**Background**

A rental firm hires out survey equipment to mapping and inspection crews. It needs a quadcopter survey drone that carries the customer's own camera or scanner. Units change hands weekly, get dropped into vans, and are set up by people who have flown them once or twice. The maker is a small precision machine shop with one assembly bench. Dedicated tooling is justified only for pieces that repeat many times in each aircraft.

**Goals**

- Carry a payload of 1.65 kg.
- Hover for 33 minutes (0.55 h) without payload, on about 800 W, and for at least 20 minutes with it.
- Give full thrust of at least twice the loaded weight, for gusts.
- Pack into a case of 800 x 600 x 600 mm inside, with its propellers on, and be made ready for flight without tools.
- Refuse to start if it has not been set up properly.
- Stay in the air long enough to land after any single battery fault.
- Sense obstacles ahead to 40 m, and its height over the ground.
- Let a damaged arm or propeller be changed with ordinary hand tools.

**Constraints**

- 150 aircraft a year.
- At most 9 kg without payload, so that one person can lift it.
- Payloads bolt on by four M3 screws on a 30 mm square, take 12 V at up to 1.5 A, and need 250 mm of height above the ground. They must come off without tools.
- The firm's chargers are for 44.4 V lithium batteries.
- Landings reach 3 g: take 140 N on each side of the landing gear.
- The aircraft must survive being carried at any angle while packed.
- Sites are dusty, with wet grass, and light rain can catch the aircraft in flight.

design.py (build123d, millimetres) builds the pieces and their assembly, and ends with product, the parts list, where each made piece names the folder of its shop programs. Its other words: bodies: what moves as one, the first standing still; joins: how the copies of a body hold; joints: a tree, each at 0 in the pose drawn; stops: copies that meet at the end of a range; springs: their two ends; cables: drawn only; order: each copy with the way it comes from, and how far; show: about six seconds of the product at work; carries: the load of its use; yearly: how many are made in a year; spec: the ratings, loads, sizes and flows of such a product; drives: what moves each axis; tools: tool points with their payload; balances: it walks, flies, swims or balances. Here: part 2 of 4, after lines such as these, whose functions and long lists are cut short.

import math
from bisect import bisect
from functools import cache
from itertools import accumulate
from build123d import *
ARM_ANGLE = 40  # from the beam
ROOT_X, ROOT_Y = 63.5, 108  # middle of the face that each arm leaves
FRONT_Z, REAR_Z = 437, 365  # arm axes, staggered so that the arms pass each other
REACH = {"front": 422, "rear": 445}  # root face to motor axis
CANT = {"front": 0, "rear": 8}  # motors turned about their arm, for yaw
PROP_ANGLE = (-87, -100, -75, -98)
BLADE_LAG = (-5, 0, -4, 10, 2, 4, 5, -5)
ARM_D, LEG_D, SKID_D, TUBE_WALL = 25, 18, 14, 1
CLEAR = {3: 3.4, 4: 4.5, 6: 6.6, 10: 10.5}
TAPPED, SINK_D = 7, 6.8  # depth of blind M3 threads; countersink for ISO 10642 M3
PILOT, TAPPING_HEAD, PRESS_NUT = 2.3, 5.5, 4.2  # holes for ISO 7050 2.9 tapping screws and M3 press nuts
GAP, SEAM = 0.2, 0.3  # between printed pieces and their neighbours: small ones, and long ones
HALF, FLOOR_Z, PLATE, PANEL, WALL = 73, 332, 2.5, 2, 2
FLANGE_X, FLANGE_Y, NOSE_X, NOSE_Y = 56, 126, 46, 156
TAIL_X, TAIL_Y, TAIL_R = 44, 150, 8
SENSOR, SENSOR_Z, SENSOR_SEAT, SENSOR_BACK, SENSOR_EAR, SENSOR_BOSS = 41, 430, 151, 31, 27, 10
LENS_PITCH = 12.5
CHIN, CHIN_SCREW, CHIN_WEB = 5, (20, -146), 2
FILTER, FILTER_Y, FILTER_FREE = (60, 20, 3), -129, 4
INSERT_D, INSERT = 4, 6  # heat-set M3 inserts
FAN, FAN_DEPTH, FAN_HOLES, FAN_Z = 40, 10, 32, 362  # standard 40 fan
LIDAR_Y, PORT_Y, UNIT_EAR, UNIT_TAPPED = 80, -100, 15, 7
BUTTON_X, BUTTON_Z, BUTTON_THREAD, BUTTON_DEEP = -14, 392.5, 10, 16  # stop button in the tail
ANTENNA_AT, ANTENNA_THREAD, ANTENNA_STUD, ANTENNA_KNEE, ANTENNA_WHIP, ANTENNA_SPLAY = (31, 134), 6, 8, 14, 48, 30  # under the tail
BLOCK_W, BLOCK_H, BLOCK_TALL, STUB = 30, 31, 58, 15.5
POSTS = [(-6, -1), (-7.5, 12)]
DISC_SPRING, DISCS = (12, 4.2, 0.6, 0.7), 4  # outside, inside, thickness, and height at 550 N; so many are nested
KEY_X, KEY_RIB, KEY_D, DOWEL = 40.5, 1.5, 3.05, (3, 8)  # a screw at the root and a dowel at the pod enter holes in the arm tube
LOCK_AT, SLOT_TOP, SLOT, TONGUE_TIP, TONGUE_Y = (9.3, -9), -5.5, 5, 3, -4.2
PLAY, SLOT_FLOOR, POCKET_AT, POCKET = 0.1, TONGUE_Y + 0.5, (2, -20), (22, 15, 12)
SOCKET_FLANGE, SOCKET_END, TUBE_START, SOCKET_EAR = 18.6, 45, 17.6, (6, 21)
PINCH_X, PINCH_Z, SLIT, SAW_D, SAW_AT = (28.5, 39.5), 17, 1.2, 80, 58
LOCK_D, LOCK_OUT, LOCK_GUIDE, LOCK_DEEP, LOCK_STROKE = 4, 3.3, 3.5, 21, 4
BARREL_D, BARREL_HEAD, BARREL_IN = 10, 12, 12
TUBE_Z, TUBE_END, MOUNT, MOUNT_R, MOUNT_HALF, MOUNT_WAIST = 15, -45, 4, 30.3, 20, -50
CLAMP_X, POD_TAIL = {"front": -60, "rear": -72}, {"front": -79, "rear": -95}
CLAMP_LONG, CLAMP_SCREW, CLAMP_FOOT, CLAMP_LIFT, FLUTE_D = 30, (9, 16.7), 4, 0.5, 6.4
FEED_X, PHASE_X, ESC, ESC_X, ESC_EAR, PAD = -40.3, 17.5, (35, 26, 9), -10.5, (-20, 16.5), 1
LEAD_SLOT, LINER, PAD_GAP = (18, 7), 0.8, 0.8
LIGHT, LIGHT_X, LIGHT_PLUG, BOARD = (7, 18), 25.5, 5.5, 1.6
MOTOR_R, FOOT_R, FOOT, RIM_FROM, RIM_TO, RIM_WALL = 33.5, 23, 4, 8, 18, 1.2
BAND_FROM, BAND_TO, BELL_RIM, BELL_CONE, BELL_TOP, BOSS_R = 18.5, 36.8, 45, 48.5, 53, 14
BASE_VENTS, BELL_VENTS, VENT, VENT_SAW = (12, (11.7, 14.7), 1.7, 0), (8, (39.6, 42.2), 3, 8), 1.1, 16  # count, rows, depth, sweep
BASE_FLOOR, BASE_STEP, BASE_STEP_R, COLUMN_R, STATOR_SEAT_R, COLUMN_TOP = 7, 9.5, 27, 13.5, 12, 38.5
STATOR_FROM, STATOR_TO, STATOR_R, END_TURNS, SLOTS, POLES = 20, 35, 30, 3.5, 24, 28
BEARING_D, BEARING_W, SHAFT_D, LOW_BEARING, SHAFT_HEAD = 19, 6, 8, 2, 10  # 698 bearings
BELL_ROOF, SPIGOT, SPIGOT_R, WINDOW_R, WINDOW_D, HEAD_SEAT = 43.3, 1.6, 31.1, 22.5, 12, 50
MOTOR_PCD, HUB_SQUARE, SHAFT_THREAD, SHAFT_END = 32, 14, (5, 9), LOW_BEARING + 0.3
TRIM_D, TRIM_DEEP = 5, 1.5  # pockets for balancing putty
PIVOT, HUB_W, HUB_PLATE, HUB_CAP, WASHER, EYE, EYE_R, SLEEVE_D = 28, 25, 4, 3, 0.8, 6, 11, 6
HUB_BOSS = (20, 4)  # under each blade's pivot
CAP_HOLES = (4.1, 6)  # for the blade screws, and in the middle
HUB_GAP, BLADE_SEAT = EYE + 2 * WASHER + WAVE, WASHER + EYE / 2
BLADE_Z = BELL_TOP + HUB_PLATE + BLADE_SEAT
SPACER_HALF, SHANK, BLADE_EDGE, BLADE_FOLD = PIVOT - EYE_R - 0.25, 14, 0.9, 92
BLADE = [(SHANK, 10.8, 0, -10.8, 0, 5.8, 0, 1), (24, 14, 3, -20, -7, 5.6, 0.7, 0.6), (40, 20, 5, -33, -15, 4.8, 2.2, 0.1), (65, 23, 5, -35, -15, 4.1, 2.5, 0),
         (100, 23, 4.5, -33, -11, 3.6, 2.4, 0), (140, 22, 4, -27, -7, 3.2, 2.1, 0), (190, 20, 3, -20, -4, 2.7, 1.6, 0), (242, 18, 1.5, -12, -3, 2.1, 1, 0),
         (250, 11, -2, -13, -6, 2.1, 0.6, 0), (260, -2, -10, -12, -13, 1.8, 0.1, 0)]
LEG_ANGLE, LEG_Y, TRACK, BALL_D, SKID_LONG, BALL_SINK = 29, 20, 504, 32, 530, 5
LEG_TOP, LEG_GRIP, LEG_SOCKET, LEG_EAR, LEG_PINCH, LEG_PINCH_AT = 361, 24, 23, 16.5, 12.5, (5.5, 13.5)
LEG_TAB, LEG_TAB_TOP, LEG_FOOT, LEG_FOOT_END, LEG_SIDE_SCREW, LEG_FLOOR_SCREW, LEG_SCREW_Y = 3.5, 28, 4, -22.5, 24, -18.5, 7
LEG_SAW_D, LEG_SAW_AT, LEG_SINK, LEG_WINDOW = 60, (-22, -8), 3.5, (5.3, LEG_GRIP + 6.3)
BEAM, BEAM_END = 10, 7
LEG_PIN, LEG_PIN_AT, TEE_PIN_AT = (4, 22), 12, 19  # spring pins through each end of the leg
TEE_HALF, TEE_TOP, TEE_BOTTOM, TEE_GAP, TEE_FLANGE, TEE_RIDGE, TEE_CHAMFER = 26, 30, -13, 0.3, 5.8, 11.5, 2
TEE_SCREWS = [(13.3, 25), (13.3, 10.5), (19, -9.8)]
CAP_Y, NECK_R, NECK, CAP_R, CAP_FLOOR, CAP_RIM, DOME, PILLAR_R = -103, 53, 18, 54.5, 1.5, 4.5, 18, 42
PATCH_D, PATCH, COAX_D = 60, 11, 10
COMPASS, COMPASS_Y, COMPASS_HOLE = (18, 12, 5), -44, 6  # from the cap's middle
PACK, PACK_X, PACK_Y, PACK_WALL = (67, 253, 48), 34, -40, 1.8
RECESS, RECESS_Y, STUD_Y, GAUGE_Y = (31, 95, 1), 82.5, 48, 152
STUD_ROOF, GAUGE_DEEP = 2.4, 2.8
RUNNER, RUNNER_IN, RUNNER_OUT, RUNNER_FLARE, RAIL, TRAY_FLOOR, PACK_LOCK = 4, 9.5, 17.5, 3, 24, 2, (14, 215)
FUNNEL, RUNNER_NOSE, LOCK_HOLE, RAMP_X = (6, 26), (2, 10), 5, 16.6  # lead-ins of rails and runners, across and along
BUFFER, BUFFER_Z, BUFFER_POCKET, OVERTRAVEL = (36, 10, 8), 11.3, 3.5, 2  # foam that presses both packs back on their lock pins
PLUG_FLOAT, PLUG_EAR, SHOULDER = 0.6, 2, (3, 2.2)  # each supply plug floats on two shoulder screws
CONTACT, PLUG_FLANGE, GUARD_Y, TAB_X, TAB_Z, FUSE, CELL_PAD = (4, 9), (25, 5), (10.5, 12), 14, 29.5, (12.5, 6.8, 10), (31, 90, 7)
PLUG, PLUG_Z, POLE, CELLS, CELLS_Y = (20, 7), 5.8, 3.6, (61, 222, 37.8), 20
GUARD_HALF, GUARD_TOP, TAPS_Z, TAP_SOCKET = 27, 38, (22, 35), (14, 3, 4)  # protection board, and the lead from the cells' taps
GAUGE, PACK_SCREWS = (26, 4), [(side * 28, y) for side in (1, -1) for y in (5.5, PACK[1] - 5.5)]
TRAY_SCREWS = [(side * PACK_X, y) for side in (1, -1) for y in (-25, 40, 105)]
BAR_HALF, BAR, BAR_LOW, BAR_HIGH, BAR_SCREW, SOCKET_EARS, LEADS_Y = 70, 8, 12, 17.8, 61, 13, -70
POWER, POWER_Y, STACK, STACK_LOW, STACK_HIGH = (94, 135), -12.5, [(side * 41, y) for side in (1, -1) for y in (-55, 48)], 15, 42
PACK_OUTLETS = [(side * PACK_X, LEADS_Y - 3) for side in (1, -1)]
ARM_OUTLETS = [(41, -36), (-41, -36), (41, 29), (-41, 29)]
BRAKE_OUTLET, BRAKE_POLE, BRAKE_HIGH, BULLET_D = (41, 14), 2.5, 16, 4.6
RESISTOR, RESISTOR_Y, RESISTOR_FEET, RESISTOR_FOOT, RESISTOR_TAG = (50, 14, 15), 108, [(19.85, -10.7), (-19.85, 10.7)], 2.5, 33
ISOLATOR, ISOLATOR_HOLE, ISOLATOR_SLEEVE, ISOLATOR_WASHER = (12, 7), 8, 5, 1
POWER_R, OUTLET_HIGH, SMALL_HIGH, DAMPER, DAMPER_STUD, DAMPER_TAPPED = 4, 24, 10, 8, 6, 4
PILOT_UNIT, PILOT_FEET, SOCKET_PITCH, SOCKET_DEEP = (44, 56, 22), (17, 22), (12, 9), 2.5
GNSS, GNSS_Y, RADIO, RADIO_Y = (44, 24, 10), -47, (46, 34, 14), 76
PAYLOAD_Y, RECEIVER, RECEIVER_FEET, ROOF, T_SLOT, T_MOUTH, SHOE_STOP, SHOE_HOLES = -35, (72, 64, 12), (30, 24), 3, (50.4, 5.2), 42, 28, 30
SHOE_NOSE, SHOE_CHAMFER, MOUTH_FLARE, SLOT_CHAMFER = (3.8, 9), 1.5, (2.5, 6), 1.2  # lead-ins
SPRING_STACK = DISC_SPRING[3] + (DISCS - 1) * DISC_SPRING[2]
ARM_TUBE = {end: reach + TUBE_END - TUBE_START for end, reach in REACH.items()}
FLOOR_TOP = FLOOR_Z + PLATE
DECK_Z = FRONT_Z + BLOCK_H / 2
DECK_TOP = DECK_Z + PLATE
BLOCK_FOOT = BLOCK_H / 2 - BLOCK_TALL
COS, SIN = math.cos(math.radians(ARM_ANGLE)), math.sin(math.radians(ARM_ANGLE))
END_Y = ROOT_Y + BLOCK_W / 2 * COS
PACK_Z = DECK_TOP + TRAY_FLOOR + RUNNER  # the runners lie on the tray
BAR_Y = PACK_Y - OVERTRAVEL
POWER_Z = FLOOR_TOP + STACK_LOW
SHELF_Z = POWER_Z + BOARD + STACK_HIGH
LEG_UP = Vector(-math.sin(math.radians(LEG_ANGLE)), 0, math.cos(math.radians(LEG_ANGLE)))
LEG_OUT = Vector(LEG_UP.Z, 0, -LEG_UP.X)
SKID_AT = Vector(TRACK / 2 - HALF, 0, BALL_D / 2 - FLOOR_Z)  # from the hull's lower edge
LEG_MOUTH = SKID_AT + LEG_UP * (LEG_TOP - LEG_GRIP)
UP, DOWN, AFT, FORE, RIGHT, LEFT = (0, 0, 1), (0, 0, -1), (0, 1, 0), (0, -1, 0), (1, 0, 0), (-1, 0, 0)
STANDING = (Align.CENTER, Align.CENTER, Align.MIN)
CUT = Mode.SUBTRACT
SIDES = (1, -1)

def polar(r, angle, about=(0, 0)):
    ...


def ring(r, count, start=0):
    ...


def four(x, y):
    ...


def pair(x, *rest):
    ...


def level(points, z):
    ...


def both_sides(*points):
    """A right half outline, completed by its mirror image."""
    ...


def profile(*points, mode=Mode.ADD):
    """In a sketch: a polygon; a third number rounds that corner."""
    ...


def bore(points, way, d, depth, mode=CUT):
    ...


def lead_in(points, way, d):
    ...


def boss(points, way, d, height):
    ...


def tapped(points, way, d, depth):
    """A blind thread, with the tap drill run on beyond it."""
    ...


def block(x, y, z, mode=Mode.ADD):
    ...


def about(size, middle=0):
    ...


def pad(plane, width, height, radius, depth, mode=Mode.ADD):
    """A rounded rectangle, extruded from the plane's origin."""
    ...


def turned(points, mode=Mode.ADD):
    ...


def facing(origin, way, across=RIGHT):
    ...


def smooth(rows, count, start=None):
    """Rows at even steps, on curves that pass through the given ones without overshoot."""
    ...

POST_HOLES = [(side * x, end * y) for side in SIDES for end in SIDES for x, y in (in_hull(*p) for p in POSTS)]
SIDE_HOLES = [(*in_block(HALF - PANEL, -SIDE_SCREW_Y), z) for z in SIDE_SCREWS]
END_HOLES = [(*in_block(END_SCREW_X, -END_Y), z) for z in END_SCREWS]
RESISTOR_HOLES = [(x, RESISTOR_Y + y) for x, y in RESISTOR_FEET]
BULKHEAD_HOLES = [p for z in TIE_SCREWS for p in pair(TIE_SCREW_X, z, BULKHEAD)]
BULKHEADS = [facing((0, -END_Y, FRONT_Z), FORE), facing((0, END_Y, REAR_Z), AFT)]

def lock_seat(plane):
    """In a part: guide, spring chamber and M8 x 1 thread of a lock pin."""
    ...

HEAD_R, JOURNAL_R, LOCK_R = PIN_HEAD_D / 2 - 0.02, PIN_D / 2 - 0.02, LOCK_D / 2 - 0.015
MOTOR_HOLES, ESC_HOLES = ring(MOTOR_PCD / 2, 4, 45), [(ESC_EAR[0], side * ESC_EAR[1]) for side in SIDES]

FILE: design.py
# ================================================================ Motor

def vents(count, rows, depth, sweep):
    """In a part: rows of slots, as a saw leaves them that goes in by depth and sweeps on round the rim."""
    r = MOTOR_R - depth + VENT_SAW / 2
    for z in rows:
        with BuildSketch(Plane.XY.offset(z - VENT / 2)) as cuts:
            for k in range(count):
                if sweep:
                    SlotArc(Edge.make_circle(r, Plane.XY, k * 360 / count - sweep / 2, k * 360 / count + sweep / 2), VENT_SAW)
                else:
                    with Locations(polar(r, k * 360 / count)):
                        Circle(VENT_SAW / 2)
        extrude(cuts.sketch, VENT, mode=CUT)


SEAT_R, WAIST_R = BEARING_D / 2 - 0.005, BEARING_D / 2 - 1.25  # M7 seats for the bearings
BASE_OUTSIDE = [(FOOT_R, 0), (FOOT_R, FOOT), (MOTOR_R, RIM_FROM), (MOTOR_R, RIM_TO)]
BASE_COLUMN = [(COLUMN_R, STATOR_FROM), (STATOR_SEAT_R - 0.02, STATOR_FROM), (STATOR_SEAT_R - 0.02, COLUMN_TOP - 0.5), (STATOR_SEAT_R - 0.52, COLUMN_TOP)]
BASE_BORE = [(SEAT_R + 0.3, COLUMN_TOP), (SEAT_R, COLUMN_TOP - 0.3), (SEAT_R, COLUMN_TOP - BEARING_W), (WAIST_R, COLUMN_TOP - BEARING_W),
             (WAIST_R, LOW_BEARING + BEARING_W), (SEAT_R, LOW_BEARING + BEARING_W), (SEAT_R, 0.5), (SEAT_R + 0.5, 0)]
BELL_OUTSIDE = [(MOTOR_R - RIM_WALL - 0.02, BAND_TO - SPIGOT), (MOTOR_R - RIM_WALL - 0.02, BAND_TO), (MOTOR_R, BAND_TO), (MOTOR_R, BELL_RIM), (BOSS_R, BELL_CONE), (BOSS_R, BELL_TOP)]
BELL_INSIDE = [(SHAFT_HEAD / 2 + 0.3, BELL_TOP), (SHAFT_HEAD / 2 + 0.3, HEAD_SEAT), (SHAFT_D / 2, HEAD_SEAT), (SHAFT_D / 2, BELL_ROOF), (SPIGOT_R, BELL_ROOF), (SPIGOT_R, BAND_TO - SPIGOT)]
SHAFT_TOP, SHAFT_R, PRESS_R = BELL_TOP + 3, SHAFT_D / 2 - 0.005, SHAFT_D / 2 + 0.02  # g5: it slides into the bearings, whose inner rings its screw clamps; tight in the bell
SHAFT = [(0, SHAFT_END), (SHAFT_D / 2 - 0.3, SHAFT_END), (SHAFT_R, SHAFT_END + 0.5), (SHAFT_R, BELL_ROOF), (PRESS_R, BELL_ROOF + 0.5), (PRESS_R, HEAD_SEAT),
         (SHAFT_HEAD / 2 - 0.02, HEAD_SEAT), (SHAFT_HEAD / 2 - 0.02, SHAFT_TOP - 0.5), (SHAFT_HEAD / 2 - 0.52, SHAFT_TOP), (0, SHAFT_TOP)]
ROTOR_SPACER, SLEEVE = (11, SHAFT_D + 0.1, BELL_ROOF - COLUMN_TOP), (SLEEVE_D - 0.1, 4.1, HUB_GAP)  # outside, inside, length
BEARING_SPACER = (*ROTOR_SPACER[:2], COLUMN_TOP - LOW_BEARING - 2 * BEARING_W)
WINDOWS, TRIM_POCKETS, LEAD_SLOTS = ring(WINDOW_R, 6, 30), ring(WINDOW_R, 6), ring(PHASE_X, 4)
HUB_HOLES = four(HUB_SQUARE / 2, HUB_SQUARE / 2)


@cache
def make_motor_base():
    with BuildPart() as base:
        turned(BASE_OUTSIDE + [(MOTOR_R - RIM_WALL, RIM_TO), (MOTOR_R - RIM_WALL, BASE_STEP), (BASE_STEP_R, BASE_STEP), (BASE_STEP_R, BASE_FLOOR), (COLUMN_R, BASE_FLOOR)] + BASE_COLUMN + BASE_BORE)
        with BuildSketch():
            with PolarLocations(PHASE_X, 4):
                SlotOverall(*LEAD_SLOT, rotation=90)
        extrude(amount=BASE_FLOOR, mode=CUT)
        bore(level(MOTOR_HOLES, 0), UP, 3, BASE_FLOOR)
        vents(*BASE_VENTS)
    return base.part


@cache
def make_motor_bell():  # with its shaft and magnet ring it is spun and balanced to G6.3, by putty in the pockets under its roof
    with BuildPart() as bell:
        turned(BELL_OUTSIDE + BELL_INSIDE)
        bore(level(WINDOWS, BELL_ROOF), UP, WINDOW_D, BELL_TOP - BELL_ROOF)
        bore(level(HUB_HOLES, BELL_TOP), DOWN, 3, BELL_TOP - BELL_ROOF)
        bore(level(TRIM_POCKETS, BELL_ROOF), UP, TRIM_D, TRIM_DEEP)
        vents(*BELL_VENTS)
    return bell.part


@cache
def make_motor_shaft():
    with BuildPart() as shaft:
        turned(SHAFT)
        tapped([(0, 0, SHAFT_END)], UP, *SHAFT_THREAD)
    return shaft.part


@cache
def make_rotor_spacer():
    return tube(*ROTOR_SPACER)


@cache
def make_bearing_spacer():  # between the inner rings; faced to suit its base's shoulders, which sets the bearings' preload
    return tube(*BEARING_SPACER)


@cache
def make_stator_core():
    with BuildPart() as core:
        with BuildSketch(Plane.XY.offset(STATOR_FROM)):
            Circle(STATOR_R)
            Circle(STATOR_R - 1.3, mode=CUT)
            with PolarLocations(STATOR_R, SLOTS, 180 / SLOTS):
                Rectangle(4, 1.6, mode=CUT)
            with PolarLocations(23, SLOTS):
                Rectangle(12.5, 2.6)
            Circle(17.4)
            Circle(STATOR_SEAT_R, mode=CUT)
        extrude(amount=STATOR_TO - STATOR_FROM)
    return core.part


@cache
def make_stator_winding():
    with BuildPart() as winding:
        with PolarLocations(23, SLOTS), Locations((0, 0, (STATOR_FROM + STATOR_TO) / 2)):
            Box(10.4, 4.4, STATOR_TO - STATOR_FROM + 2 * END_TURNS - 1)
            Box(11, 2.6, STATOR_TO - STATOR_FROM, mode=CUT)
        turned([(16, STATOR_FROM - END_TURNS), (20, STATOR_FROM - END_TURNS), (20, STATOR_FROM - 1), (16, STATOR_FROM - 1)])
    return winding.part


@cache
def make_magnet_ring():
    with BuildPart() as band:
        turned([(MOTOR_R - RIM_WALL, BAND_FROM), (MOTOR_R, BAND_FROM), (MOTOR_R, BAND_TO), (MOTOR_R - RIM_WALL, BAND_TO)])
        with PolarLocations(STATOR_R + 1.5, POLES), Locations((0, 0, STATOR_FROM)):
            Box(2.2, 5.5, STATOR_TO - STATOR_FROM, align=STANDING)
    return band.part


# ================================================================ Propeller

def hub_plate(thickness, pivot_hole, middle_hole):
    with BuildPart() as plate:
        with BuildSketch():
            SlotCenterToCenter(2 * PIVOT, HUB_W)
            with Locations(*HUB_HOLES):
                Circle(CLEAR[3] / 2, mode=CUT)
            with Locations(*pair(PIVOT, 0)):
                Circle(pivot_hole / 2, mode=CUT)
            Circle(middle_hole / 2, mode=CUT)
        extrude(amount=thickness)
    return plate.part


@cache
def make_hub_plate():
    with BuildPart() as plate:
        add(hub_plate(HUB_PLATE, 4, SHAFT_HEAD))
        boss(pair(PIVOT, 0, 0), DOWN, *HUB_BOSS)
        bore(pair(PIVOT, 0, 0), DOWN, 4, HUB_BOSS[1])
        lead_in([(0, 0, 0)], UP, SHAFT_HEAD)
    return plate.part


@cache
def make_hub_cap():
    return hub_plate(HUB_CAP, *CAP_HOLES)


@cache
def make_hub_spacer():
    with BuildPart() as spacer:
        pad(Plane.XY, 2 * SPACER_HALF, HUB_W, 1, HUB_GAP)
        bore(level(HUB_HOLES, 0), UP, CLEAR[3], HUB_GAP)
        bore([(0, 0, 0)], UP, SHAFT_HEAD, HUB_GAP)
    return spacer.part


@cache
def make_blade_sleeve():
    return tube(*SLEEVE)


@cache
def make_blade_washer():
    return tube(2 * EYE_R - 2, SLEEVE_D + GAP, WASHER)


def blade_line(row, share):
    """A line across the blade: share 1 is its back, 0 its mean line and -1 its face."""
    x, lead_y, lead_z, trail_y, trail_z, thick, camber, full = row
    points = []
    for t in (0.5 - math.cos(k * math.pi / 10) / 2 for k in range(11)):
        aerofoil, oval = 2.6 * math.sqrt(t) * (1 - t), (4 * t * (1 - t)) ** 0.4
        depth = BLADE_EDGE + (thick - BLADE_EDGE) * (full * oval + (1 - full) * aerofoil)
        points.append(Vector(x, lead_y + (trail_y - lead_y) * t, lead_z + (trail_z - lead_z) * t + 4 * camber * t * (1 - t) + share * depth / 2))
    return Edge.make_spline(points, parameters=list(range(11)))


BLADE_ROWS = smooth(BLADE, 56, start=[1, 0, 0, 0, 0, 0, 0, 0])


@cache
def make_anticlockwise_blade():  # blades are paired within 0.1 g, and each propeller is balanced on a mandrel by rubbing down its heavier blade
    sections = []
    for row in BLADE_ROWS:
        back, face = blade_line(row, 1), blade_line(row, -1)
        sections.append(Wire([back, Edge.make_line(back @ 1, face @ 1), face, Edge.make_line(face @ 0, back @ 0)]))
    with BuildPart() as blade:
        add(Solid.make_loft(sections))
        extrude(Face(sections[0]), SHANK, dir=LEFT)
        turned([(0, -EYE / 2), (EYE_R - 0.1, -EYE / 2), (EYE_R, 0), (EYE_R - 0.1, EYE / 2), (0, EYE / 2)])
        bore([(0, 0, -EYE)], UP, SLEEVE_D + PLAY, 2 * EYE)
    return blade.part


@cache
def make_clockwise_blade():
    with BuildPart() as blade:
        add(mirror(make_anticlockwise_blade(), Plane.XZ, mode=Mode.PRIVATE))
    return blade.part


# ================================================================ Legs

def on_leg(across, along):
    """x and z of a point in the leg socket, measured from the middle of its mouth."""
    p = LEG_MOUTH + LEG_OUT * across + LEG_UP * along
    return p.X, p.Z


LEG_PINCH_HOLES = [(x, -LEG_SOCKET / 2, z) for x, z in (on_leg(-LEG_PINCH, along) for along in LEG_PINCH_AT)]
LEG_SIDE_HOLES = [(LEG_TAB, side * LEG_SCREW_Y, LEG_SIDE_SCREW) for side in SIDES]
LEG_FLOOR_HOLES = [(LEG_FLOOR_SCREW, side * LEG_SCREW_Y, -LEG_FOOT) for side in SIDES]
LEG_PIN_HOLE = LEG_MOUTH + LEG_UP * LEG_PIN_AT - Vector(0, LEG_SOCKET / 2, 0)
BEAM_HOLES = level(four(HALF + LEG_FLOOR_SCREW, LEG_SCREW_Y), PLATE)


@cache
def make_leg_socket():
    half = LEG_SOCKET / 2
    heel = on_leg(-LEG_EAR, (-LEG_FOOT - on_leg(-LEG_EAR, 0)[1]) / LEG_UP.Z)
    with BuildPart() as socket:
        with BuildSketch(Plane.XZ):
            profile((0, 0), (LEG_FOOT_END, 0), (LEG_FOOT_END, -LEG_FOOT), (*heel, 2.5), on_leg(-LEG_EAR, 0), on_leg(half, 0), (*on_leg(half, LEG_GRIP + 2), 6),
                    (LEG_TAB, LEG_SIDE_SCREW - 4.5, 3.3), (LEG_TAB, LEG_TAB_TOP), (0, LEG_TAB_TOP))
            with Locations(on_leg(*LEG_WINDOW)):
                SlotCenterToCenter(3.5, 5, rotation=90 + LEG_ANGLE, mode=CUT)
        extrude(amount=half, both=True)
        with BuildSketch(Plane(LEG_MOUTH, LEG_OUT, LEG_UP)):
            Circle(LEG_D / 2)
            for side in SIDES:
                profile((half - 6, side * half), (half, side * (half - 6)), (half, side * half))
        extrude(amount=LEG_GRIP, mode=CUT)
        lead_in([LEG_MOUTH], LEG_UP, LEG_D)
        saw_x, saw_z = on_leg(*LEG_SAW_AT)
        bore([(saw_x, -SLIT / 2, saw_z)], AFT, LEG_SAW_D, SLIT)
        bore(LEG_PINCH_HOLES, AFT, FLUTE_D, LEG_SINK)
        bore(LEG_PINCH_HOLES, AFT, CLEAR[3], half)
        bore(LEG_PINCH_HOLES, AFT, 3, LEG_SOCKET)
        bore(LEG_SIDE_HOLES, LEFT, CLEAR[3], LEG_TAB)
        bore(LEG_FLOOR_HOLES, UP, CLEAR[3], LEG_FOOT)
        bore([LEG_PIN_HOLE], AFT, LEG_PIN[0], LEG_SOCKET)
    return socket.part


@cache
def make_leg_beam():  # carries the legs' spreading moment across the floor
    end, top = HALF - PANEL, LEG_TAB_TOP + 0.5
    with BuildPart() as beam:
        with BuildSketch(Plane.XZ):
            profile(*both_sides((end, PLATE), (end, top), (end - BEAM_END, top, 1), (end - BEAM_END, PLATE + BEAM, 6)))
        extrude(amount=LEG_SOCKET / 2, both=True)
        for side in SIDES:
            bore([(side * end, y, z) for _, y, z in LEG_SIDE_HOLES], (-side, 0, 0), 3, BEAM_END)
        bore(BEAM_HOLES, UP, 3, BEAM)
    return beam.part


@cache
def make_tee_half():
    """x along the skid, y up the leg. Each half is drilled on one side and tapped on the other."""
    leg, skid = LEG_D / 2 + 1, SKID_D / 2 - 0.3
    with BuildPart() as tee:
        with BuildSketch(Plane.XY.offset(TEE_GAP)):
            profile(*both_sides((TEE_HALF, TEE_BOTTOM, 3), (TEE_HALF, skid + 1, 1), (17.3, 15, 5), (17.3, TEE_TOP, 3)))
        extrude(amount=TEE_FLANGE - TEE_GAP)
        with BuildSketch(Plane.XY.offset(TEE_FLANGE)):
            profile(*both_sides((TEE_HALF, -skid), (TEE_HALF, skid), (leg, skid, 3.3), (leg, TEE_TOP)))
        extrude(amount=TEE_RIDGE - TEE_FLANGE)
        chamfer(tee.edges().group_by(Axis.Z)[-1], TEE_CHAMFER)
        bore([(-TEE_HALF, 0, 0)], RIGHT, SKID_D, 2 * TEE_HALF)
        bore([(0, TEE_BOTTOM, 0)], AFT, LEG_D, TEE_TOP - TEE_BOTTOM)
        bore(level(TEE_SCREWS, 0), UP, CLEAR[3], TEE_FLANGE)
        bore([(-x, y, 0) for x, y in TEE_SCREWS], UP, 3, TEE_FLANGE)
        bore([(0, TEE_PIN_AT, 0)], UP, LEG_PIN[0], TEE_RIDGE)
    return tee.part


@cache
def make_ball_foot():
    with BuildPart() as foot:
        Sphere(BALL_D / 2)
        bore([(0, 0, -BALL_SINK)], UP, SKID_D + 0.1, BALL_D)
    return foot.part


# ================================================================ Packs

@cache
def make_tray():
    width, (_, long, _), front = 2 * BAR_HALF, PACK, PACK_Y
    top, locks = TRAY_FLOOR + RUNNER - SEAM, pair(PACK_X + PACK_LOCK[0], PACK_Y + PACK_LOCK[1], TRAY_FLOOR)
    with BuildPart() as tray:
        with BuildSketch():
            profile(*both_sides((width / 2, front), (width / 2, ROOT_Y), (61, ROOT_Y + 20), (61, front + long, 3)))
            with Locations(*(p for y in (7.5, 72.5) for p in pair(PACK_X, y))):
                RectangleRounded(17, 38, 4, mode=CUT)
            with Locations(*TRAY_SCREWS):
                Circle(CLEAR[3] / 2, mode=CUT)
        extrude(amount=TRAY_FLOOR)
        with BuildSketch(facing((0, front, 0), FORE)):  # dovetail rails
            for middle in (PACK_X, -PACK_X):
                for side in SIDES:
                    lip = [(RUNNER_OUT + RUNNER_FLARE + SEAM, TRAY_FLOOR), (RAIL, TRAY_FLOOR), (RAIL, top), (RUNNER_OUT + SEAM * (1 + RUNNER_FLARE / RUNNER), top)]
                    profile(*((middle + side * x, z) for x, z in lip))
        extrude(amount=-long)
        throat, mouth, rear = RUNNER_OUT + 0.5, RUNNER_OUT + 0.5 + FUNNEL[0], front + long
        for middle in (PACK_X, -PACK_X):  # the rails open out into a funnel, in whose outer half they have no lips
            for side in SIDES:
                block((middle + side * (RAIL - 1), middle + side * (mouth + WALL)), (rear - FUNNEL[1], rear - 1), (TRAY_FLOOR, top))
            with BuildSketch(Plane.XY.offset(TRAY_FLOOR)) as funnel:
                profile(*((middle + x, y) for x, y in both_sides((throat, rear - FUNNEL[1]), (mouth, rear))))
            extrude(funnel.sketch, RUNNER, mode=CUT)
        for side in SIDES:
            block((side * (width / 2 - WALL), side * width / 2), (front, ROOT_Y), (TRAY_FLOOR, 11))
            block(about(10, side * PACK_X), (ROOT_Y + 3, front + long), (TRAY_FLOOR, top))  # rib for the overhang
        bore(level([p for p in POST_HOLES if p[1] > 0], 0), UP, 6.4, TRAY_FLOOR + GAP)
        boss(locks, DOWN, BARREL_D + 6, BARREL_IN)
        bore(locks, DOWN, BARREL_D + 2 * GAP, BARREL_IN)
    return tray.part


SOCKET_Z = PACK_Z + PLUG_Z - DECK_TOP


@cache
def make_stop_bar():
    """x across the hull, y up, z forward."""
    with BuildPart() as bar:
        with BuildSketch():
            profile(*both_sides((BAR_HALF, 0), (BAR_HALF, BAR_LOW, 9), (NECK_R + 2, BAR_LOW, 3.3), (NECK_R - 2, BAR_HIGH, 2)))
            with Locations(*pair(PACK_X, SOCKET_Z)):
                SlotOverall(PLUG[0] + 2 * PLUG_FLOAT, PLUG[1] + 2 * PLUG_FLOAT, mode=CUT)
                with Locations(*pair(SOCKET_EARS, 0)):
                    Circle(1.25, mode=CUT)
        extrude(amount=BAR)
        pad(Plane((0, BUFFER_Z, 0)), *BUFFER[:2], 2.5, BUFFER_POCKET, CUT)
        tapped(pair(BAR_SCREW, 0, BAR / 2), AFT, 3, TAPPED)
    return bar.part


@cache
def make_pack_buffer():  # closed-cell foam, squeezed by 30%; it pushes back a pack that has not latched
    with BuildPart() as foam:
        pad(Plane.XY, BUFFER[0] - GAP, BUFFER[1] - GAP, 2.5, BUFFER[2])
    return foam.part


@cache
def make_pack_case():
    (width, long, high), wall = PACK, PACK_WALL
    with BuildPart() as case:
        block(about(width), (0, long), (0, high))
        fillet(case.edges() - case.edges().group_by(Axis.Z)[0], 1)
        block(about(width - 2 * wall), (wall, long - wall), (0, high - wall), CUT)
        block(about(RECESS[0] + 4), about(RECESS[1] + 4, RECESS_Y), (high - STUD_ROOF - RECESS[2], high - wall))
        pad(facing((0, RECESS_Y, high), DOWN), *RECESS[:2], 2, RECESS[2], CUT)
        pad(facing((0, 0, 28), AFT), 54, 28, 2, 0.6, CUT)
        with Locations(facing((0, STUD_Y, high - RECESS[2] - STUD_ROOF), DOWN)):  # the screw's head lies flush, away from the cells
            CounterSinkHole(CLEAR[3] / 2, SINK_D / 2, STUD_ROOF + 1, 90)
        block(about(GAUGE[0] + 2 * GAP), about(GAUGE[1] + 2 * GAP, GAUGE_Y), (high - wall, high), CUT)
        pad(facing((0, 0, PLUG_Z - PLUG[1] / 2 - 2), AFT), PLUG[0] + 2 * GAP, 2 * (PLUG[1] + 2 + GAP), PLUG[1] / 2 + GAP, wall, CUT)
        for side in SIDES:  # guides that hold the protection board's edges
            block((side * (GUARD_HALF - 2), side * (width / 2 - wall)), (GUARD_Y[0] - 2, GUARD_Y[1] + 2), (wall + SEAM, high - wall))
        block(about(2 * (GUARD_HALF + SEAM)), (GUARD_Y[0] - GAP, GUARD_Y[1] + GAP), (0, GUARD_TOP + GAP), CUT)
        for x, y in PACK_SCREWS:  # corner blocks
            block(about(8, x), about(8, y), (wall, wall + 14))
        bore(level(PACK_SCREWS, wall), UP, PILOT, 12)
    return case.part


@cache
def make_pack_base():
    (width, long, _), wall = PACK, PACK_WALL
    with BuildPart() as base:
        block(about(width - 2 * (wall + SEAM)), about(long - 2 * (wall + SEAM), long / 2), (0, wall))
        block(about(PLUG[0] - GAP), (0, 2 * wall), (0, wall))
        for side in SIDES:  # lugs that take the push on the socket
            block((side * (PLUG[0] / 2 + SEAM), side * 15), (PLUG_FLANGE[1] + GAP, GUARD_Y[0] - GAP), (wall, PLUG_Z + PLUG[1] / 2))
        block(about(2 * RAIL), about(2, GUARD_Y[1] + GAP + 1), (wall, 7))  # rib behind the protection board
        with BuildSketch(facing((0, wall + SEAM, 0), FORE)):  # dovetail runners
            for side in SIDES:
                profile(*((side * x, z) for x, z in [(RUNNER_IN, 0), (RUNNER_IN, -RUNNER), (RUNNER_OUT + RUNNER_FLARE, -RUNNER), (RUNNER_OUT, 0)]))
        extrude(amount=2 * (wall + SEAM) - long)
        nose, foot = wall + SEAM, RUNNER_OUT + RUNNER_FLARE
        with BuildSketch(Plane.YZ):  # ramp that presses the lock pin down; it leaves the runners' flanks whole
            profile((0, 0), (0, -RUNNER), (12, -RUNNER), (3, 0))
        extrude(amount=RAMP_X, both=True, mode=CUT)
        with BuildSketch():  # tapered noses
            for side in SIDES:
                profile((side * (foot - RUNNER_NOSE[0]), nose), (side * foot, nose + RUNNER_NOSE[1]), (side * foot, nose))
        extrude(amount=RUNNER, dir=DOWN, mode=CUT)
        with BuildSketch(Plane.YZ):
            profile((nose, -RUNNER), (nose + 3, -RUNNER), (nose, 1.2 - RUNNER))
        extrude(amount=width / 2, both=True, mode=CUT)
        bore(pair(PACK_LOCK[0], PACK_LOCK[1] + LOCK_HOLE / 2 - LOCK_R, -RUNNER), UP, LOCK_HOLE, RUNNER - GAP)  # its front wall bears on the pin
        with Locations(*(facing((x, y, 0), DOWN) for x, y in PACK_SCREWS)):  # flush heads pass over the funnel
            CounterSinkHole(CLEAR[3] / 2, TAPPING_HEAD / 2, wall, 90)
    return base.part


@cache
def make_cell_pad():  # squeezed by 30%, it holds the cells down; nothing hard stands within 5 of them, 13% of their height
    with BuildPart() as foam:
        pad(Plane((0, RECESS_Y, 0)), *CELL_PAD[:2], 3, CELL_PAD[2])
    return foam.part


GRIP_STUD, STUD_THREAD = [(0, 0), (7.5, 0), (7.5, 1.6), (4, 2.6), (3, 4), (3, 9), (2.3, 9.7), (0, 9.7)], 6.5


@cache
def make_grip_stud():
    with BuildPart() as stud:
        turned(GRIP_STUD)
        tapped([(0, 0, 0)], UP, 3, STUD_THREAD)
    return stud.part


# ================================================================ Payload port

SHOE_UNDER = -ROOF - T_SLOT[1] + 0.15
SHOE_TOP, SHOE_BACK, SHOE_HALF, SHOE_WAIST = -ROOF - 0.15, SHOE_STOP - 2.8, T_SLOT[0] / 2 - GAP, T_MOUTH / 2 - GAP
SHOE_TIP = both_sides((SHOE_HALF, SHOE_BACK - SHOE_NOSE[1]), (SHOE_HALF - SHOE_NOSE[0], SHOE_BACK))
SLOT_MOUTH = pair(T_SLOT[0] / 2 - 1.5, -RECEIVER[1] / 2, -ROOF - T_SLOT[1] / 2)
RECEIVER_LOCK = Plane((T_SLOT[0] / 2, 0, -ROOF - T_SLOT[1] / 2 - 0.2), AFT, RIGHT)


@cache
def make_payload_receiver():
    width, long, high = RECEIVER
    ear = T_SLOT[0] / 2 + LOCK_DEEP
    with BuildPart() as receiver:
        with BuildSketch():
            profile((width / 2, -long / 2, 4), (width / 2, -7, 4.2), (ear, -7, 1), (ear, 7, 1), (width / 2, 7, 4.2), (width / 2, long / 2, 4), (-width / 2, long / 2, 4), (-width / 2, -long / 2, 4))
            with Locations((0, -2)):
                RectangleRounded(38, 46, 6, mode=CUT)
        extrude(amount=-high)
        block(about(T_SLOT[0]), about(long), (-ROOF, -ROOF - T_SLOT[1]), CUT)
        block(about(T_MOUTH), about(long), (-ROOF, -high), CUT)
        with BuildSketch(Plane.XY.offset(-ROOF)):  # the lips open out at the mouth
            profile(*both_sides((T_MOUTH / 2 + MOUTH_FLARE[0], -long / 2), (T_MOUTH / 2, MOUTH_FLARE[1] - long / 2)))
        extrude(amount=high, dir=DOWN, mode=CUT)
        flare = T_SLOT[1] / 2 + SLOT_CHAMFER
        with BuildSketch(facing((0, *SLOT_MOUTH[0][1:]), AFT)):  # and the slot's faces are chamfered
            SlotCenterToCenter(2 * SLOT_MOUTH[0][0], 2 * flare)
        extrude(amount=flare - 0.2, taper=45, mode=CUT)
        bore(level(four(*RECEIVER_FEET), 0), DOWN, 3, high)
        bore([(0, SHOE_STOP, 0)], DOWN, 3, ROOF)
        lock_seat(RECEIVER_LOCK)
    return receiver.part


@cache
def make_payload_shoe():
    front, (taper, nose) = -RECEIVER[1] / 2, SHOE_NOSE
    with BuildPart() as shoe:
        with BuildSketch(Plane.XY.offset(SHOE_TOP)):
            profile(*both_sides((SHOE_HALF, front, 2), *SHOE_TIP[:2]))
        extrude(amount=SHOE_UNDER - SHOE_TOP)
        with BuildSketch(Plane.XY.offset(SHOE_UNDER)):
            profile(*both_sides((SHOE_WAIST, front), (SHOE_WAIST, SHOE_BACK - nose), (SHOE_WAIST - taper, SHOE_BACK)))
        extrude(amount=-RECEIVER[2] - 0.6 - SHOE_UNDER)
        for a, b in zip(SHOE_TIP, SHOE_TIP[1:]):  # the leading edges are chamfered above, and the flanges' below too
            along = (Vector(*b) - Vector(*a)).normalized()
            for z, way in ((SHOE_TOP, 1), (SHOE_UNDER, -1))[:1 + (a[1] != b[1])]:
                with BuildSketch(Plane((*a, z), Vector(along.Y, -along.X, 0), -along)):
                    profile((-SHOE_CHAMFER, 0), (0, 0), (0, -way * SHOE_CHAMFER))
                extrude(amount=2 * SHOE_HALF, both=True, mode=CUT)
        pad(Plane((SHOE_HALF, 0, SHOE_UNDER)), 2 * LOCK_OUT + 1, LOCK_D + GAP, (LOCK_D + GAP) / 2, T_SLOT[1], CUT)  # for the lock pin
        bore([(0, 0, 0)], DOWN, 28, 2 * RECEIVER[2])
        bore(level(four(SHOE_HOLES / 2, SHOE_HOLES / 2), 0), DOWN, 3, 2 * RECEIVER[2])
    return shoe.part

@cache
def make_power_board():
    with BuildPart() as board:
        pad(Plane((0, POWER_Y, 0)), *POWER, POWER_R, BOARD)
        bore(level(STACK, 0), UP, 3.2, BOARD)
        poles = [(x + side * POLE, y) for x, y in PACK_OUTLETS for side in SIDES] + [(x, y + side * POLE) for x, y in ARM_OUTLETS for side in SIDES]
        bore(level(poles, 0), UP, 4.5, BOARD)  # for the outlets' cups
        bore([(BRAKE_OUTLET[0], y, 0) for y in about(2 * BRAKE_POLE, BRAKE_OUTLET[1])], UP, 1.8, BOARD)
    return board.part


# ================================================================ Bought parts

@cache
def tube(outside, inside, long):
    with BuildPart() as part:
        Cylinder(outside / 2, long, align=STANDING)
        bore([(0, 0, 0)], UP, inside, long)
    return part.part


@cache
def arm_tube(end):
    """x along the arm, z toward the propeller. The dowel's hole and a key hole for each hand are drilled in one jig, and set the motor's cant"""
    with BuildPart() as part:
        boss([(0, 0, 0)], RIGHT, ARM_D, ARM_TUBE[end])
        bore([(0, 0, 0)], RIGHT, ARM_D - 2 * TUBE_WALL, ARM_TUBE[end])
        bore([(ARM_TUBE[end] + CLAMP_X[end] - TUBE_END, 0, 0)], DOWN, KEY_D, ARM_D)
        across, up = polar(1, CANT[end])
        for side in SIDES:
            bore([(KEY_X - TUBE_START, 0, 0)], (0, side * across, up), KEY_D, ARM_D)
    return part.part


@cache
def make_leg_tube():
    """y up the leg from the skid's axis."""
    with BuildPart() as part:
        boss([(0, SKID_D / 2, 0)], AFT, LEG_D, LEG_TOP - SKID_D / 2)
        bore([(0, 0, 0)], AFT, LEG_D - 2 * TUBE_WALL, LEG_TOP)
        bore([(0, TEE_PIN_AT, -LEG_D)], UP, LEG_PIN[0], 2 * LEG_D)
        bore([(-LEG_D, LEG_TOP - LEG_GRIP + LEG_PIN_AT, 0)], RIGHT, LEG_PIN[0], 2 * LEG_D)
    return part.part


@cache
def pin(d, long, inside=0):
    """A dowel, or with a bore a spring pin."""
    with BuildPart() as part:
        turned([(inside / 2, 0), (d / 2 - 0.3, 0), (d / 2, 0.3), (d / 2, long - 0.3), (d / 2 - 0.3, long), (inside / 2, long)])
    return part.part


def hexagon(across, z, depth, mode=Mode.ADD):
    with BuildSketch(Plane.XY.offset(z)) as shape:
        RegularPolygon(across / 2, 6, major_radius=False)
    extrude(shape.sketch, depth, mode=mode)


@cache
def screw(kind, d, long):
    """Cap, button, countersunk and countersunk tapping screws to their standards' sizes."""
    r = d / 2
    heads = {"cap": [(r, 0), (0.92 * d, 0), (0.92 * d, 0.9 * d), (0.83 * d, d), (0, d)],
             "button": [(r, 0), (0.95 * d, 0), (0.95 * d, 0.08 * d), (0.74 * d, 0.36 * d), (0.39 * d, 0.55 * d), (0, 0.55 * d)],
             "countersunk": [(r, -0.62 * d), (1.12 * d, 0), (0, 0)],
             "tapping": [(r, -0.45 * d), (0.95 * d, 0), (0, 0)]}
    tip = [(0.1 * d, -long), (r, 0.8 * d - long)] if kind == "tapping" else [(0.38 * d, -long), (r, 0.12 * d - long)]
    with BuildPart() as part:
        turned([(0, -long), *tip, *heads[kind]])
        hexagon((0.83 if kind == "cap" else 0.64) * d, heads[kind][-1][1], -0.35 * d, CUT)
    return part.part


@cache
def set_screw(d, long):  # ISO 4026, flat point; z from its top
    with BuildPart() as part:
        turned([(0, -long), (0.38 * d, -long), (d / 2, 0.12 * d - long), (d / 2, 0), (0, 0)])
        hexagon(d / 2, 0, -0.65 * d, CUT)
    return part.part


@cache
def locknut(d):
    across = {3: 5.5, 4: 7}[d]
    with BuildPart() as nut:
        hexagon(across, 0, 0.8 * d)
        Cylinder(0.47 * across, d + 1, align=STANDING)
        bore([(0, 0, 0)], UP, d, d + 1)
    return nut.part


@cache
def thin_nut(d):
    across, high = {6: (10, 3), 10: (16, 5)}[d]
    with BuildPart() as nut:
        hexagon(across, 0, high)
        bore([(0, 0, 0)], UP, d, high)
    return nut.part


@cache
def make_shoulder_screw():  # z from the shoulder's end
    (d, long), r = SHOULDER, 1.25
    with BuildPart() as part:
        turned([(0, -5), (r - 0.3, -5), (r, -4.7), (r, 0), (d / 2, 0), (d / 2, long), (2.75, long), (2.75, long + 2), (0, long + 2)])
        hexagon(2, long + 2, -1.3, CUT)
    return part.part


@cache
def make_insert():
    with BuildPart() as insert:
        turned([(1.5, 0), (INSERT_D / 2, 0), (INSERT_D / 2, -INSERT), (1.5, -INSERT)])
    return insert.part


@cache
def make_disc_spring():  # the nested stack as fitted
    outside, inside, thick, high = *DISC_SPRING[:2], DISCS * DISC_SPRING[2], SPRING_STACK
    with BuildPart() as spring:
        turned([(inside / 2, high - thick), (outside / 2 - 0.6, 0), (outside / 2, 0), (outside / 2, thick), (inside / 2 + 0.8, high), (inside / 2, high)])
    return spring.part


@cache
def make_press_nut():
    with BuildPart() as nut:
        turned([(1.5, -0.9), (PRESS_NUT / 2, -0.9), (PRESS_NUT / 2, 0), (3.15, 0), (3.15, 1.5), (1.5, 1.5)])
    return nut.part


@cache
def standoff(long, stud=6):
    """M3 hexagon spacer, tapped at z = 0, with a stud or a second thread at its top."""
    with BuildPart() as part:
        hexagon(5.5, 0, long)
        bore([(0, 0, 0)], UP, 3, 8 if stud else long)
        if stud:
            boss([(0, 0, long)], UP, 3, stud)
    return part.part


@cache
def make_damper():  # gel bobbin, tapped at z = 0; on four the flight controller swings at 23 Hz, half the rotors' rate in hover
    with BuildPart() as part:
        Cylinder(DAMPER / 2, DAMPER, align=STANDING)
        boss([(0, 0, DAMPER)], UP, 3, DAMPER_STUD)
        bore([(0, 0, 0)], UP, 3, DAMPER_TAPPED)
    return part.part


# The payload port hangs by four through screws on gel bushes, which lie on the floor and are pressed, never pulled; loaded, it swings at 21 Hz.
# Each screw's washer is wider than the floor's hole, so the port stays on without its bushes.
@cache
def make_isolator_bush():  # z from the floor's face
    (d, high), inside, collar = ISOLATOR, ISOLATOR_SLEEVE / 2, PLATE / 2 - PLAY
    with BuildPart() as bush:
        turned([(inside, -collar), (ISOLATOR_HOLE / 2, -collar), (ISOLATOR_HOLE / 2, 0), (d / 2, 0), (d / 2, high), (inside, high)])
    return bush.part


@cache
def make_stop_button():  # z out of the tail
    r = BUTTON_THREAD / 2
    with BuildPart() as button:
        turned([(0, -BUTTON_DEEP), (r - 0.6, -BUTTON_DEEP), (r - 0.6, -11), (r, -10.5), (r, 0), (r + 2, 0), (r + 2, 2.5, 0.8), (r - 0.5, 2.5), (r - 0.5, 2), (0, 2)])
    return button.part


@cache
def make_compass():
    with BuildPart() as compass:
        pad(Plane.XY, *COMPASS[:2], 1.5, COMPASS[2])
    return compass.part


@cache
def make_brake_resistor():
    long, width, high = RESISTOR
    with BuildPart() as resistor:
        block(about(long), about(width), (0, high))
        for x, y in RESISTOR_FEET:
            block(about(10, x), (0, y + math.copysign(3.8, y)), (0, RESISTOR_FOOT))
        boss([(-RESISTOR_TAG - 2, 0, high / 2)], RIGHT, 3, 2 * (RESISTOR_TAG + 2))
        bore(level(RESISTOR_FEET, 0), UP, 3.2, RESISTOR_FOOT)
    return resistor.part


@cache
def make_sensor_optics():
    with BuildPart() as optics:
        block(about(36), about(36), (3, 4))
        for points, d, top in ((four(LENS_PITCH, LENS_PITCH), 10, 8.5), ([(0, 0)], 11, 10)):
            boss(level(points, 4), UP, d, top - 4)
        fillet([e for e in optics.edges().filter_by(GeomType.CIRCLE) if e.center().Z > 8], 3)
    return optics.part


@cache
def make_range_sensor():
    with BuildPart() as sensor:
        pad(Plane.XY, SENSOR, SENSOR, 6, 7)
        pad(Plane.XY, 2 * SENSOR_EAR + 8, 8, 4, 5)
        pad(Plane.XY, SENSOR_BACK, SENSOR_BACK, 3, -14)
        boss(level(four(LENS_PITCH, LENS_PITCH), 7), UP, 13.5, 2)
        boss([(0, 0, 7)], UP, 18, 3.5)
        bore(level(four(LENS_PITCH, LENS_PITCH), 4), UP, 10, 6)
        bore([(0, 0, 4)], UP, 11, 7)
        bore([(0, 0, 8)], UP, 15, 3)
        block(about(36), about(36), (3, 4), CUT)
        bore(pair(SENSOR_EAR, 0, 0), UP, 3, 4.6)
    return sensor.part


@cache
def make_fan_frame():
    with BuildPart() as fan:
        pad(Plane.XY, FAN, FAN, 3, FAN_DEPTH)
        bore([(0, 0, 0)], UP, FAN - 2, FAN_DEPTH)
        boss([(0, 0, 0)], UP, 18, 1.5)
        with PolarLocations(0, 2, 0, 180):
            Box(FAN - 1, 2, 1.5, align=STANDING)
        boss([(0, 0, 0)], UP, 6, 7)
        bore(level(four(FAN_HOLES / 2, FAN_HOLES / 2), 0), UP, CLEAR[3], FAN_DEPTH)
    return fan.part


@cache
def make_fan_impeller():
    with BuildPart() as impeller:
        boss([(0, 0, 1.6)], UP, 18, 7.6)
        with PolarLocations(13, 7), Locations(Location((0, 0, 5.6), (40, 0, 0))):
            Box(10, 8, 0.8)
        bore([(0, 0, 0)], UP, 6.1, 7.1)
    return impeller.part


@cache
def cased_unit(size, feet, rows):
    """A cased electronic unit with M3 holes in its base and rows of keyed sockets in its lid."""
    with BuildPart() as unit:
        pad(Plane.XY, *size[:2], 2, size[2])
        chamfer(unit.edges().group_by(Axis.Z)[-1], 1)
        with Locations((0, 0, size[2])), GridLocations(*SOCKET_PITCH, 3, rows):
            Box(9, 4, 2 * SOCKET_DEEP, mode=CUT)
        bore(level(feet, 0), UP, 3, UNIT_TAPPED)
    return unit.part


@cache
def make_lidar():
    with BuildPart() as lidar:
        pad(Plane.XY, 2 * UNIT_EAR + 7, 21, 4, 12)
        pad(Plane.XY, 21, 10, 5, -PLATE)
        bore(pair(5.5, 0, -PLATE), UP, 8, 1)
        bore(pair(UNIT_EAR, 0, 0), UP, 3, UNIT_TAPPED)
    return lidar.part


@cache
def make_payload_socket():
    with BuildPart() as socket:
        pad(Plane.XY, 2 * UNIT_EAR + 8, 16, 8, 4)
        boss([(0, 0, -PLATE - 3)], UP, 13.8, 20)
        bore([(0, 0, -PLATE - 3)], UP, 10, 7)
        bore(pair(UNIT_EAR, 0, 0), UP, 3, 4)
    return socket.part


@cache
def make_speed_controller():  # potted, with its leads soldered in at its ends
    with BuildPart() as esc:
        pad(Plane((ESC_X, 0, PAD_GAP)), *ESC[:2], 2, ESC[2])
        for x, y in ESC_HOLES:
            block(about(7, x), (math.copysign(ESC[1] / 2 - 0.5, y), y + math.copysign(3.2, y)), (0, 2))
        with Locations((ESC_X, 0, PAD_GAP + ESC[2])), GridLocations(0, 4, 1, 5):
            Box(ESC[0] - 8, 2, 2, mode=CUT)
        bore(level(ESC_HOLES, 0), UP, CLEAR[3], 2)
    return esc.part


@cache
def plugged_outlet(width, depth, high, cups=0):
    """A keyed board socket, and the cable's plug that pulls out of it, drawn as one"""
    with BuildPart() as outlet:
        with BuildSketch():
            profile((-width / 2, -depth / 2), (width / 2 - 2, -depth / 2), (width / 2, 2 - depth / 2), (width / 2, depth / 2 - 2), (width / 2 - 2, depth / 2), (-width / 2, depth / 2))
        extrude(amount=high * 2 / 3)
        pad(Plane.XY.offset(high * 2 / 3), width - 1, depth - 1, 1, high / 3)
        if cups:
            boss(pair(POLE, 0, 0), DOWN, cups, BOARD + 1.5)
    return outlet.part


@cache
def make_arm_outlet():
    """A shrouded socket for plus and a pin for minus, with the two leads' bullet plugs, which pass every cable way of the arm, drawn as one"""
    with BuildPart() as outlet:
        pad(Plane.XY, 15, 7.5, 3.75, OUTLET_HIGH / 2)
        boss(pair(POLE, 0, 0), UP, BULLET_D, OUTLET_HIGH)
        boss(pair(POLE, 0, 0), DOWN, 4.2, BOARD + 1.5)
    return outlet.part


@cache
def make_supply_plug():  # z forward from the stop bar; it follows the pack's socket, and its pins are dead without their own pack
    high = PLUG[1] + 2 * PLUG_FLOAT
    with BuildPart() as plug:
        pad(Plane.XY, *PLUG, PLUG[1] / 2, -BAR)
        pad(Plane.XY, 2 * SOCKET_EARS + 6, high, 2, PLUG_EAR)
        boss(pair(POLE, 0, 0), UP, 5.6, 6)
        boss(pair(POLE, 0, -BAR), DOWN, *CONTACT)
        chamfer(plug.edges().group_by(Axis.Z)[0], 1.2)
        bore(pair(SOCKET_EARS, 0, 0), UP, SHOULDER[0] + 2 * PLUG_FLOAT, PLUG_EAR)
    return plug.part


@cache
def make_pack_socket():  # the live contacts lie sunk in it
    with BuildPart() as socket:
        pad(facing((0, 0, PLUG_Z), AFT), *PLUG, PLUG[1] / 2, GUARD_Y[0])
        block(about(PLUG_FLANGE[0]), (PACK_WALL + GAP, PLUG_FLANGE[1]), about(PLUG[1], PLUG_Z))
        bore(pair(POLE, 0, PLUG_Z), AFT, CONTACT[0] + 0.04, CONTACT[1] + 0.5)
        lead_in(pair(POLE, 0, PLUG_Z), AFT, CONTACT[0] + 0.04)
    return socket.part


@cache
def make_pack_fuse():  # between the cells' plus tab and the protection board
    with BuildPart() as fuse:
        block(about(FUSE[0], TAB_X), (GUARD_Y[1], GUARD_Y[1] + FUSE[1]), about(FUSE[2], TAB_Z))
    return fuse.part


@cache
def make_protection_board():
    with BuildPart() as board:
        block(about(2 * GUARD_HALF), GUARD_Y, (2.2, GUARD_TOP))
        block(about(TAP_SOCKET[0]), (GUARD_Y[1], GUARD_Y[1] + TAP_SOCKET[1]), about(TAP_SOCKET[2], TAPS_Z[1]))  # socket for the cells' taps and thermistor
        with Locations((0, GUARD_Y[1] + 1, 14)), GridLocations(12, 0, 4, 1):
            Box(10, 2, 11)
    return board.part


@cache
def make_cell_stack():  # twelve pouch cells
    width, long, high = CELLS
    with BuildPart() as stack:
        block(about(width - 2), (CELLS_Y + 1, CELLS_Y + long - 1), (PACK_WALL, PACK_WALL + high))
        with Locations(*((0, CELLS_Y + long / 2, PACK_WALL + high * (k + 0.5) / 12) for k in range(12))):
            Box(width, long, high / 12 - 0.5)
        for x, start in ((TAB_X, GUARD_Y[1] + FUSE[1]), (-TAB_X, GUARD_Y[1])):
            block(about(12, x), (start, CELLS_Y + 1), about(3, TAB_Z))
        block(about(TAP_SOCKET[0]), (CELLS_Y - 0.5, CELLS_Y + 1), (PACK_WALL + 1, PACK_WALL + high - 1))  # strip that joins the cells' tabs and gathers their taps
    return stack.part


@cache
def make_charge_gauge():
    with BuildPart() as gauge:
        pad(Plane.XY, 30, 7, 1, 2)
        block(about(GAUGE[0]), about(GAUGE[1]), (-GAUGE_DEEP, 0))
    return gauge.part


@cache
def make_patch_antenna():
    with BuildPart() as antenna:
        Cylinder(PATCH_D / 2, 3, align=STANDING)
        pad(Plane.XY, 40, 40, 4, 7)
        pad(Plane.XY, 28, 28, 3, PATCH)
    return antenna.part


@cache
def make_radio_antenna():  # z from the floor's underside; the pair is splayed, so that each covers the other's blind line
    knee = (0, 0, -ANTENNA_KNEE)
    across, up = polar(1, ANTENNA_SPLAY - 90)
    with BuildPart() as antenna:
        boss([(0, 0, 0)], UP, ANTENNA_THREAD, ANTENNA_STUD)
        hexagon(10, 0, -4)
        boss([(0, 0, 0)], DOWN, 8.5, ANTENNA_KNEE)
        with Locations(knee):
            Sphere(4.8)
        boss([knee], (across, 0, up), 8, ANTENNA_WHIP)
    return antenna.part


# ================================================================ Where everything stands

ARMS = [("front", 1), ("front", -1), ("rear", 1), ("rear", -1)]
ARM_NAMES = [f"{end} {'right' if side > 0 else 'left'}" for end, side in ARMS]
PACK_NAMES = ["right pack", "left pack"]
HULL, OVER = Location(), Rot(180, 0, 0)
ROOTS = [Pos(side * ROOT_X, -ROOT_Y, FRONT_Z) * Rot(0, 0, side * (90 - ARM_ANGLE) - 90) if end == "front" else
         Pos(side * ROOT_X, ROOT_Y, REAR_Z) * Rot(0, 0, 90 - side * (90 - ARM_ANGLE)) * OVER for end, side in ARMS]
PODS = [root * Pos(REACH[end], 0, 0) * Rot(180 + side * CANT[end], 0, 0) * Pos(0, 0, -TUBE_Z) for root, (end, side) in zip(ROOTS, ARMS)]
HUBS = [pod * Rot(0, 0, angle) for pod, angle in zip(PODS, PROP_ANGLE)]
PIVOTS = [hub * Rot(0, 0, angle) * Pos(PIVOT, 0, BLADE_Z) for hub in HUBS for angle in (0, 180)]
BLADES = [pivot * Rot(0, 0, lag) * Rot(180 * (k < 4), 0, 0) for k, (pivot, lag) in enumerate(zip(PIVOTS, BLADE_LAG))]
HIPS = [Pos(side * HALF, LEG_Y, FLOOR_Z) * Rot(0, 0, 90 - side * 90) for side in SIDES]
TEES = [hip * Location(Plane(SKID_AT, AFT, LEG_OUT)) for hip in HIPS]
TEE_HALVES = [tee * Rot(0, angle, 0) for tee in TEES for angle in (0, 180)]
PACKS = [Pos(side * PACK_X, PACK_Y, PACK_Z) for side in SIDES]
PORT = Pos(0, PAYLOAD_Y, FLOOR_Z - ISOLATOR[1])
STOP_BAR = Location(facing((0, BAR_Y, DECK_TOP), FORE))
SENSORS = [Location(facing((0, -SENSOR_SEAT, SENSOR_Z), FORE)), Location(facing((0, TAIL_Y, SENSOR_Z), AFT))]
FAN_AT = Location(facing((0, TAIL_Y - WALL, FAN_Z), FORE))
CAP = Pos(0, CAP_Y, DECK_TOP + NECK)
SHELF_TOP, POWER_TOP = SHELF_Z + PLATE, POWER_Z + BOARD
ANTENNAS = [Pos(side * ANTENNA_AT[0], ANTENNA_AT[1], FLOOR_Z) * Rot(0, 0, 90 - side * 90) for side in SIDES]
BUTTON = Location(facing((BUTTON_X, TAIL_Y, BUTTON_Z), AFT))
ISOLATOR_STACK = 2 * ISOLATOR[1] + PLATE


def seats(frame, points, way=UP):
    return [frame * Location(Plane(p, z_dir=way)) for p in points]


def on_roots(points, way=UP, arms=range(4)):
    """The same seats on each arm's root; the left ones are mirror images."""
    return [seat for k in arms for side in [ARMS[k][1]] for seat in seats(ROOTS[k], [(x, side * y, z) for x, y, z in points], (way[0], side * way[1], way[2]))]


def on_each(frames, points, way=UP):
    return [seat for frame in frames for seat in seats(frame, points, way)]


def lifted(places, by):
    return [place * Pos(0, 0, by) for place in places]


LOCKS = [*on_roots([(*LOCK_AT, SLOT_TOP)]), *seats(HULL, pair(PACK_X + PACK_LOCK[0], PACK_Y + PACK_LOCK[1], DECK_TOP + TRAY_FLOOR), DOWN), PORT * Location(RECEIVER_LOCK)]
LOCK_NAMES = [f"{name} lock" for name in (*ARM_NAMES, *PACK_NAMES, "payload")]
POST_LONG = {"front": FRONT_Z + BLOCK_FOOT - FLOOR_TOP, "rear": DECK_Z - REAR_Z + BLOCK_FOOT, "short": REAR_Z - BLOCK_H / 2 - FLOOR_TOP}

PLACES = {
    "Floor": [Pos(0, 0, FLOOR_Z)],
    "Deck": [Pos(0, 0, DECK_Z)],
    "Side panel": [Location(facing((x, 0, 0), RIGHT, AFT)) for x in (HALF - PANEL, -HALF)],
    "Right root block": ROOTS[::2],
    "Left root block": ROOTS[1::2],
    "Panel screw": lifted(on_roots(SIDE_HOLES, (COS, SIN, 0)), PANEL),
    "Bulkhead": [Location(plane) for plane in BULKHEADS],
    "Bulkhead screw": on_each(map(Location, BULKHEADS), BULKHEAD_HOLES),
    "Front post": on_roots(level(POSTS, BLOCK_FOOT - POST_LONG["front"]), arms=(0, 1)),
    "Rear post": on_roots(level(POSTS, BLOCK_FOOT - POST_LONG["rear"]), arms=(2, 3)),
    "Short post": on_roots(level(POSTS, BLOCK_H / 2 + POST_LONG["short"]), DOWN, (2, 3)),
    "Floor screw": seats(HULL, level(POST_HOLES, FLOOR_Z), DOWN),
    "Deck screw": seats(HULL, level(POST_HOLES, DECK_TOP)),
    "Nose": [HULL],
    "Nose insert": seats(HULL, pair(*CHIN_SCREW, FLOOR_TOP), DOWN),
    "Tail": [HULL],
    "Shell screw": lifted(on_roots(END_HOLES, (SIN, -COS, 0)), FLANGE_Y - END_Y),
    "Chin": [Pos(0, 0, FLOOR_Z)],
    "Filter": [Pos(0, FILTER_Y, FLOOR_Z - FILTER[2])],
    "Chin screw": seats(HULL, pair(*CHIN_SCREW, FLOOR_Z - CHIN_WEB), DOWN),
    "Range sensor": SENSORS,
    "Sensor optics": SENSORS,
    "Sensor screw": on_each(SENSORS, pair(SENSOR_EAR, 0, -SENSOR_BOSS), DOWN),
    "Fan frame": [FAN_AT],
    "Fan impeller": [FAN_AT],
    "Fan screw": seats(FAN_AT, level(four(FAN_HOLES / 2, FAN_HOLES / 2), -WALL), DOWN),
    "Fan nut": seats(FAN_AT, level(four(FAN_HOLES / 2, FAN_HOLES / 2), FAN_DEPTH)),
    "Radio antenna": ANTENNAS,
    "Antenna nut": lifted(ANTENNAS, PLATE),
    "Stop button": [BUTTON],
    "Button nut": seats(BUTTON, [(0, 0, -WALL)], DOWN),
    "Brake resistor": [Pos(0, RESISTOR_Y, FLOOR_TOP)],
    "Resistor screw": seats(HULL, level(RESISTOR_HOLES, FLOOR_TOP + RESISTOR_FOOT)),
    "Resistor nut": seats(HULL, level(RESISTOR_HOLES, FLOOR_Z), DOWN),
    "Lidar": [Pos(0, LIDAR_Y, FLOOR_TOP)],
    "Payload socket": [Pos(0, PORT_Y, FLOOR_TOP)],
    "Unit screw": seats(HULL, [p for y, z in ((LIDAR_Y, FLOOR_Z), (PORT_Y, FLOOR_Z), (GNSS_Y, SHELF_Z), (RADIO_Y, SHELF_Z)) for p in pair(UNIT_EAR, y, z)], DOWN),
    "Board post": seats(HULL, level(STACK, FLOOR_TOP)),
    "Board post screw": seats(HULL, level(STACK, FLOOR_Z), DOWN),
    "Power board": [Pos(0, 0, POWER_Z)],
    "Power outlet": [Pos(x, y, POWER_TOP) for x, y in PACK_OUTLETS],
    "Arm outlet": [Pos(x, y, POWER_TOP) * Rot(0, 0, 90) for x, y in ARM_OUTLETS],
    "Brake outlet": [Pos(*BRAKE_OUTLET, POWER_TOP) * Rot(0, 0, 90)],
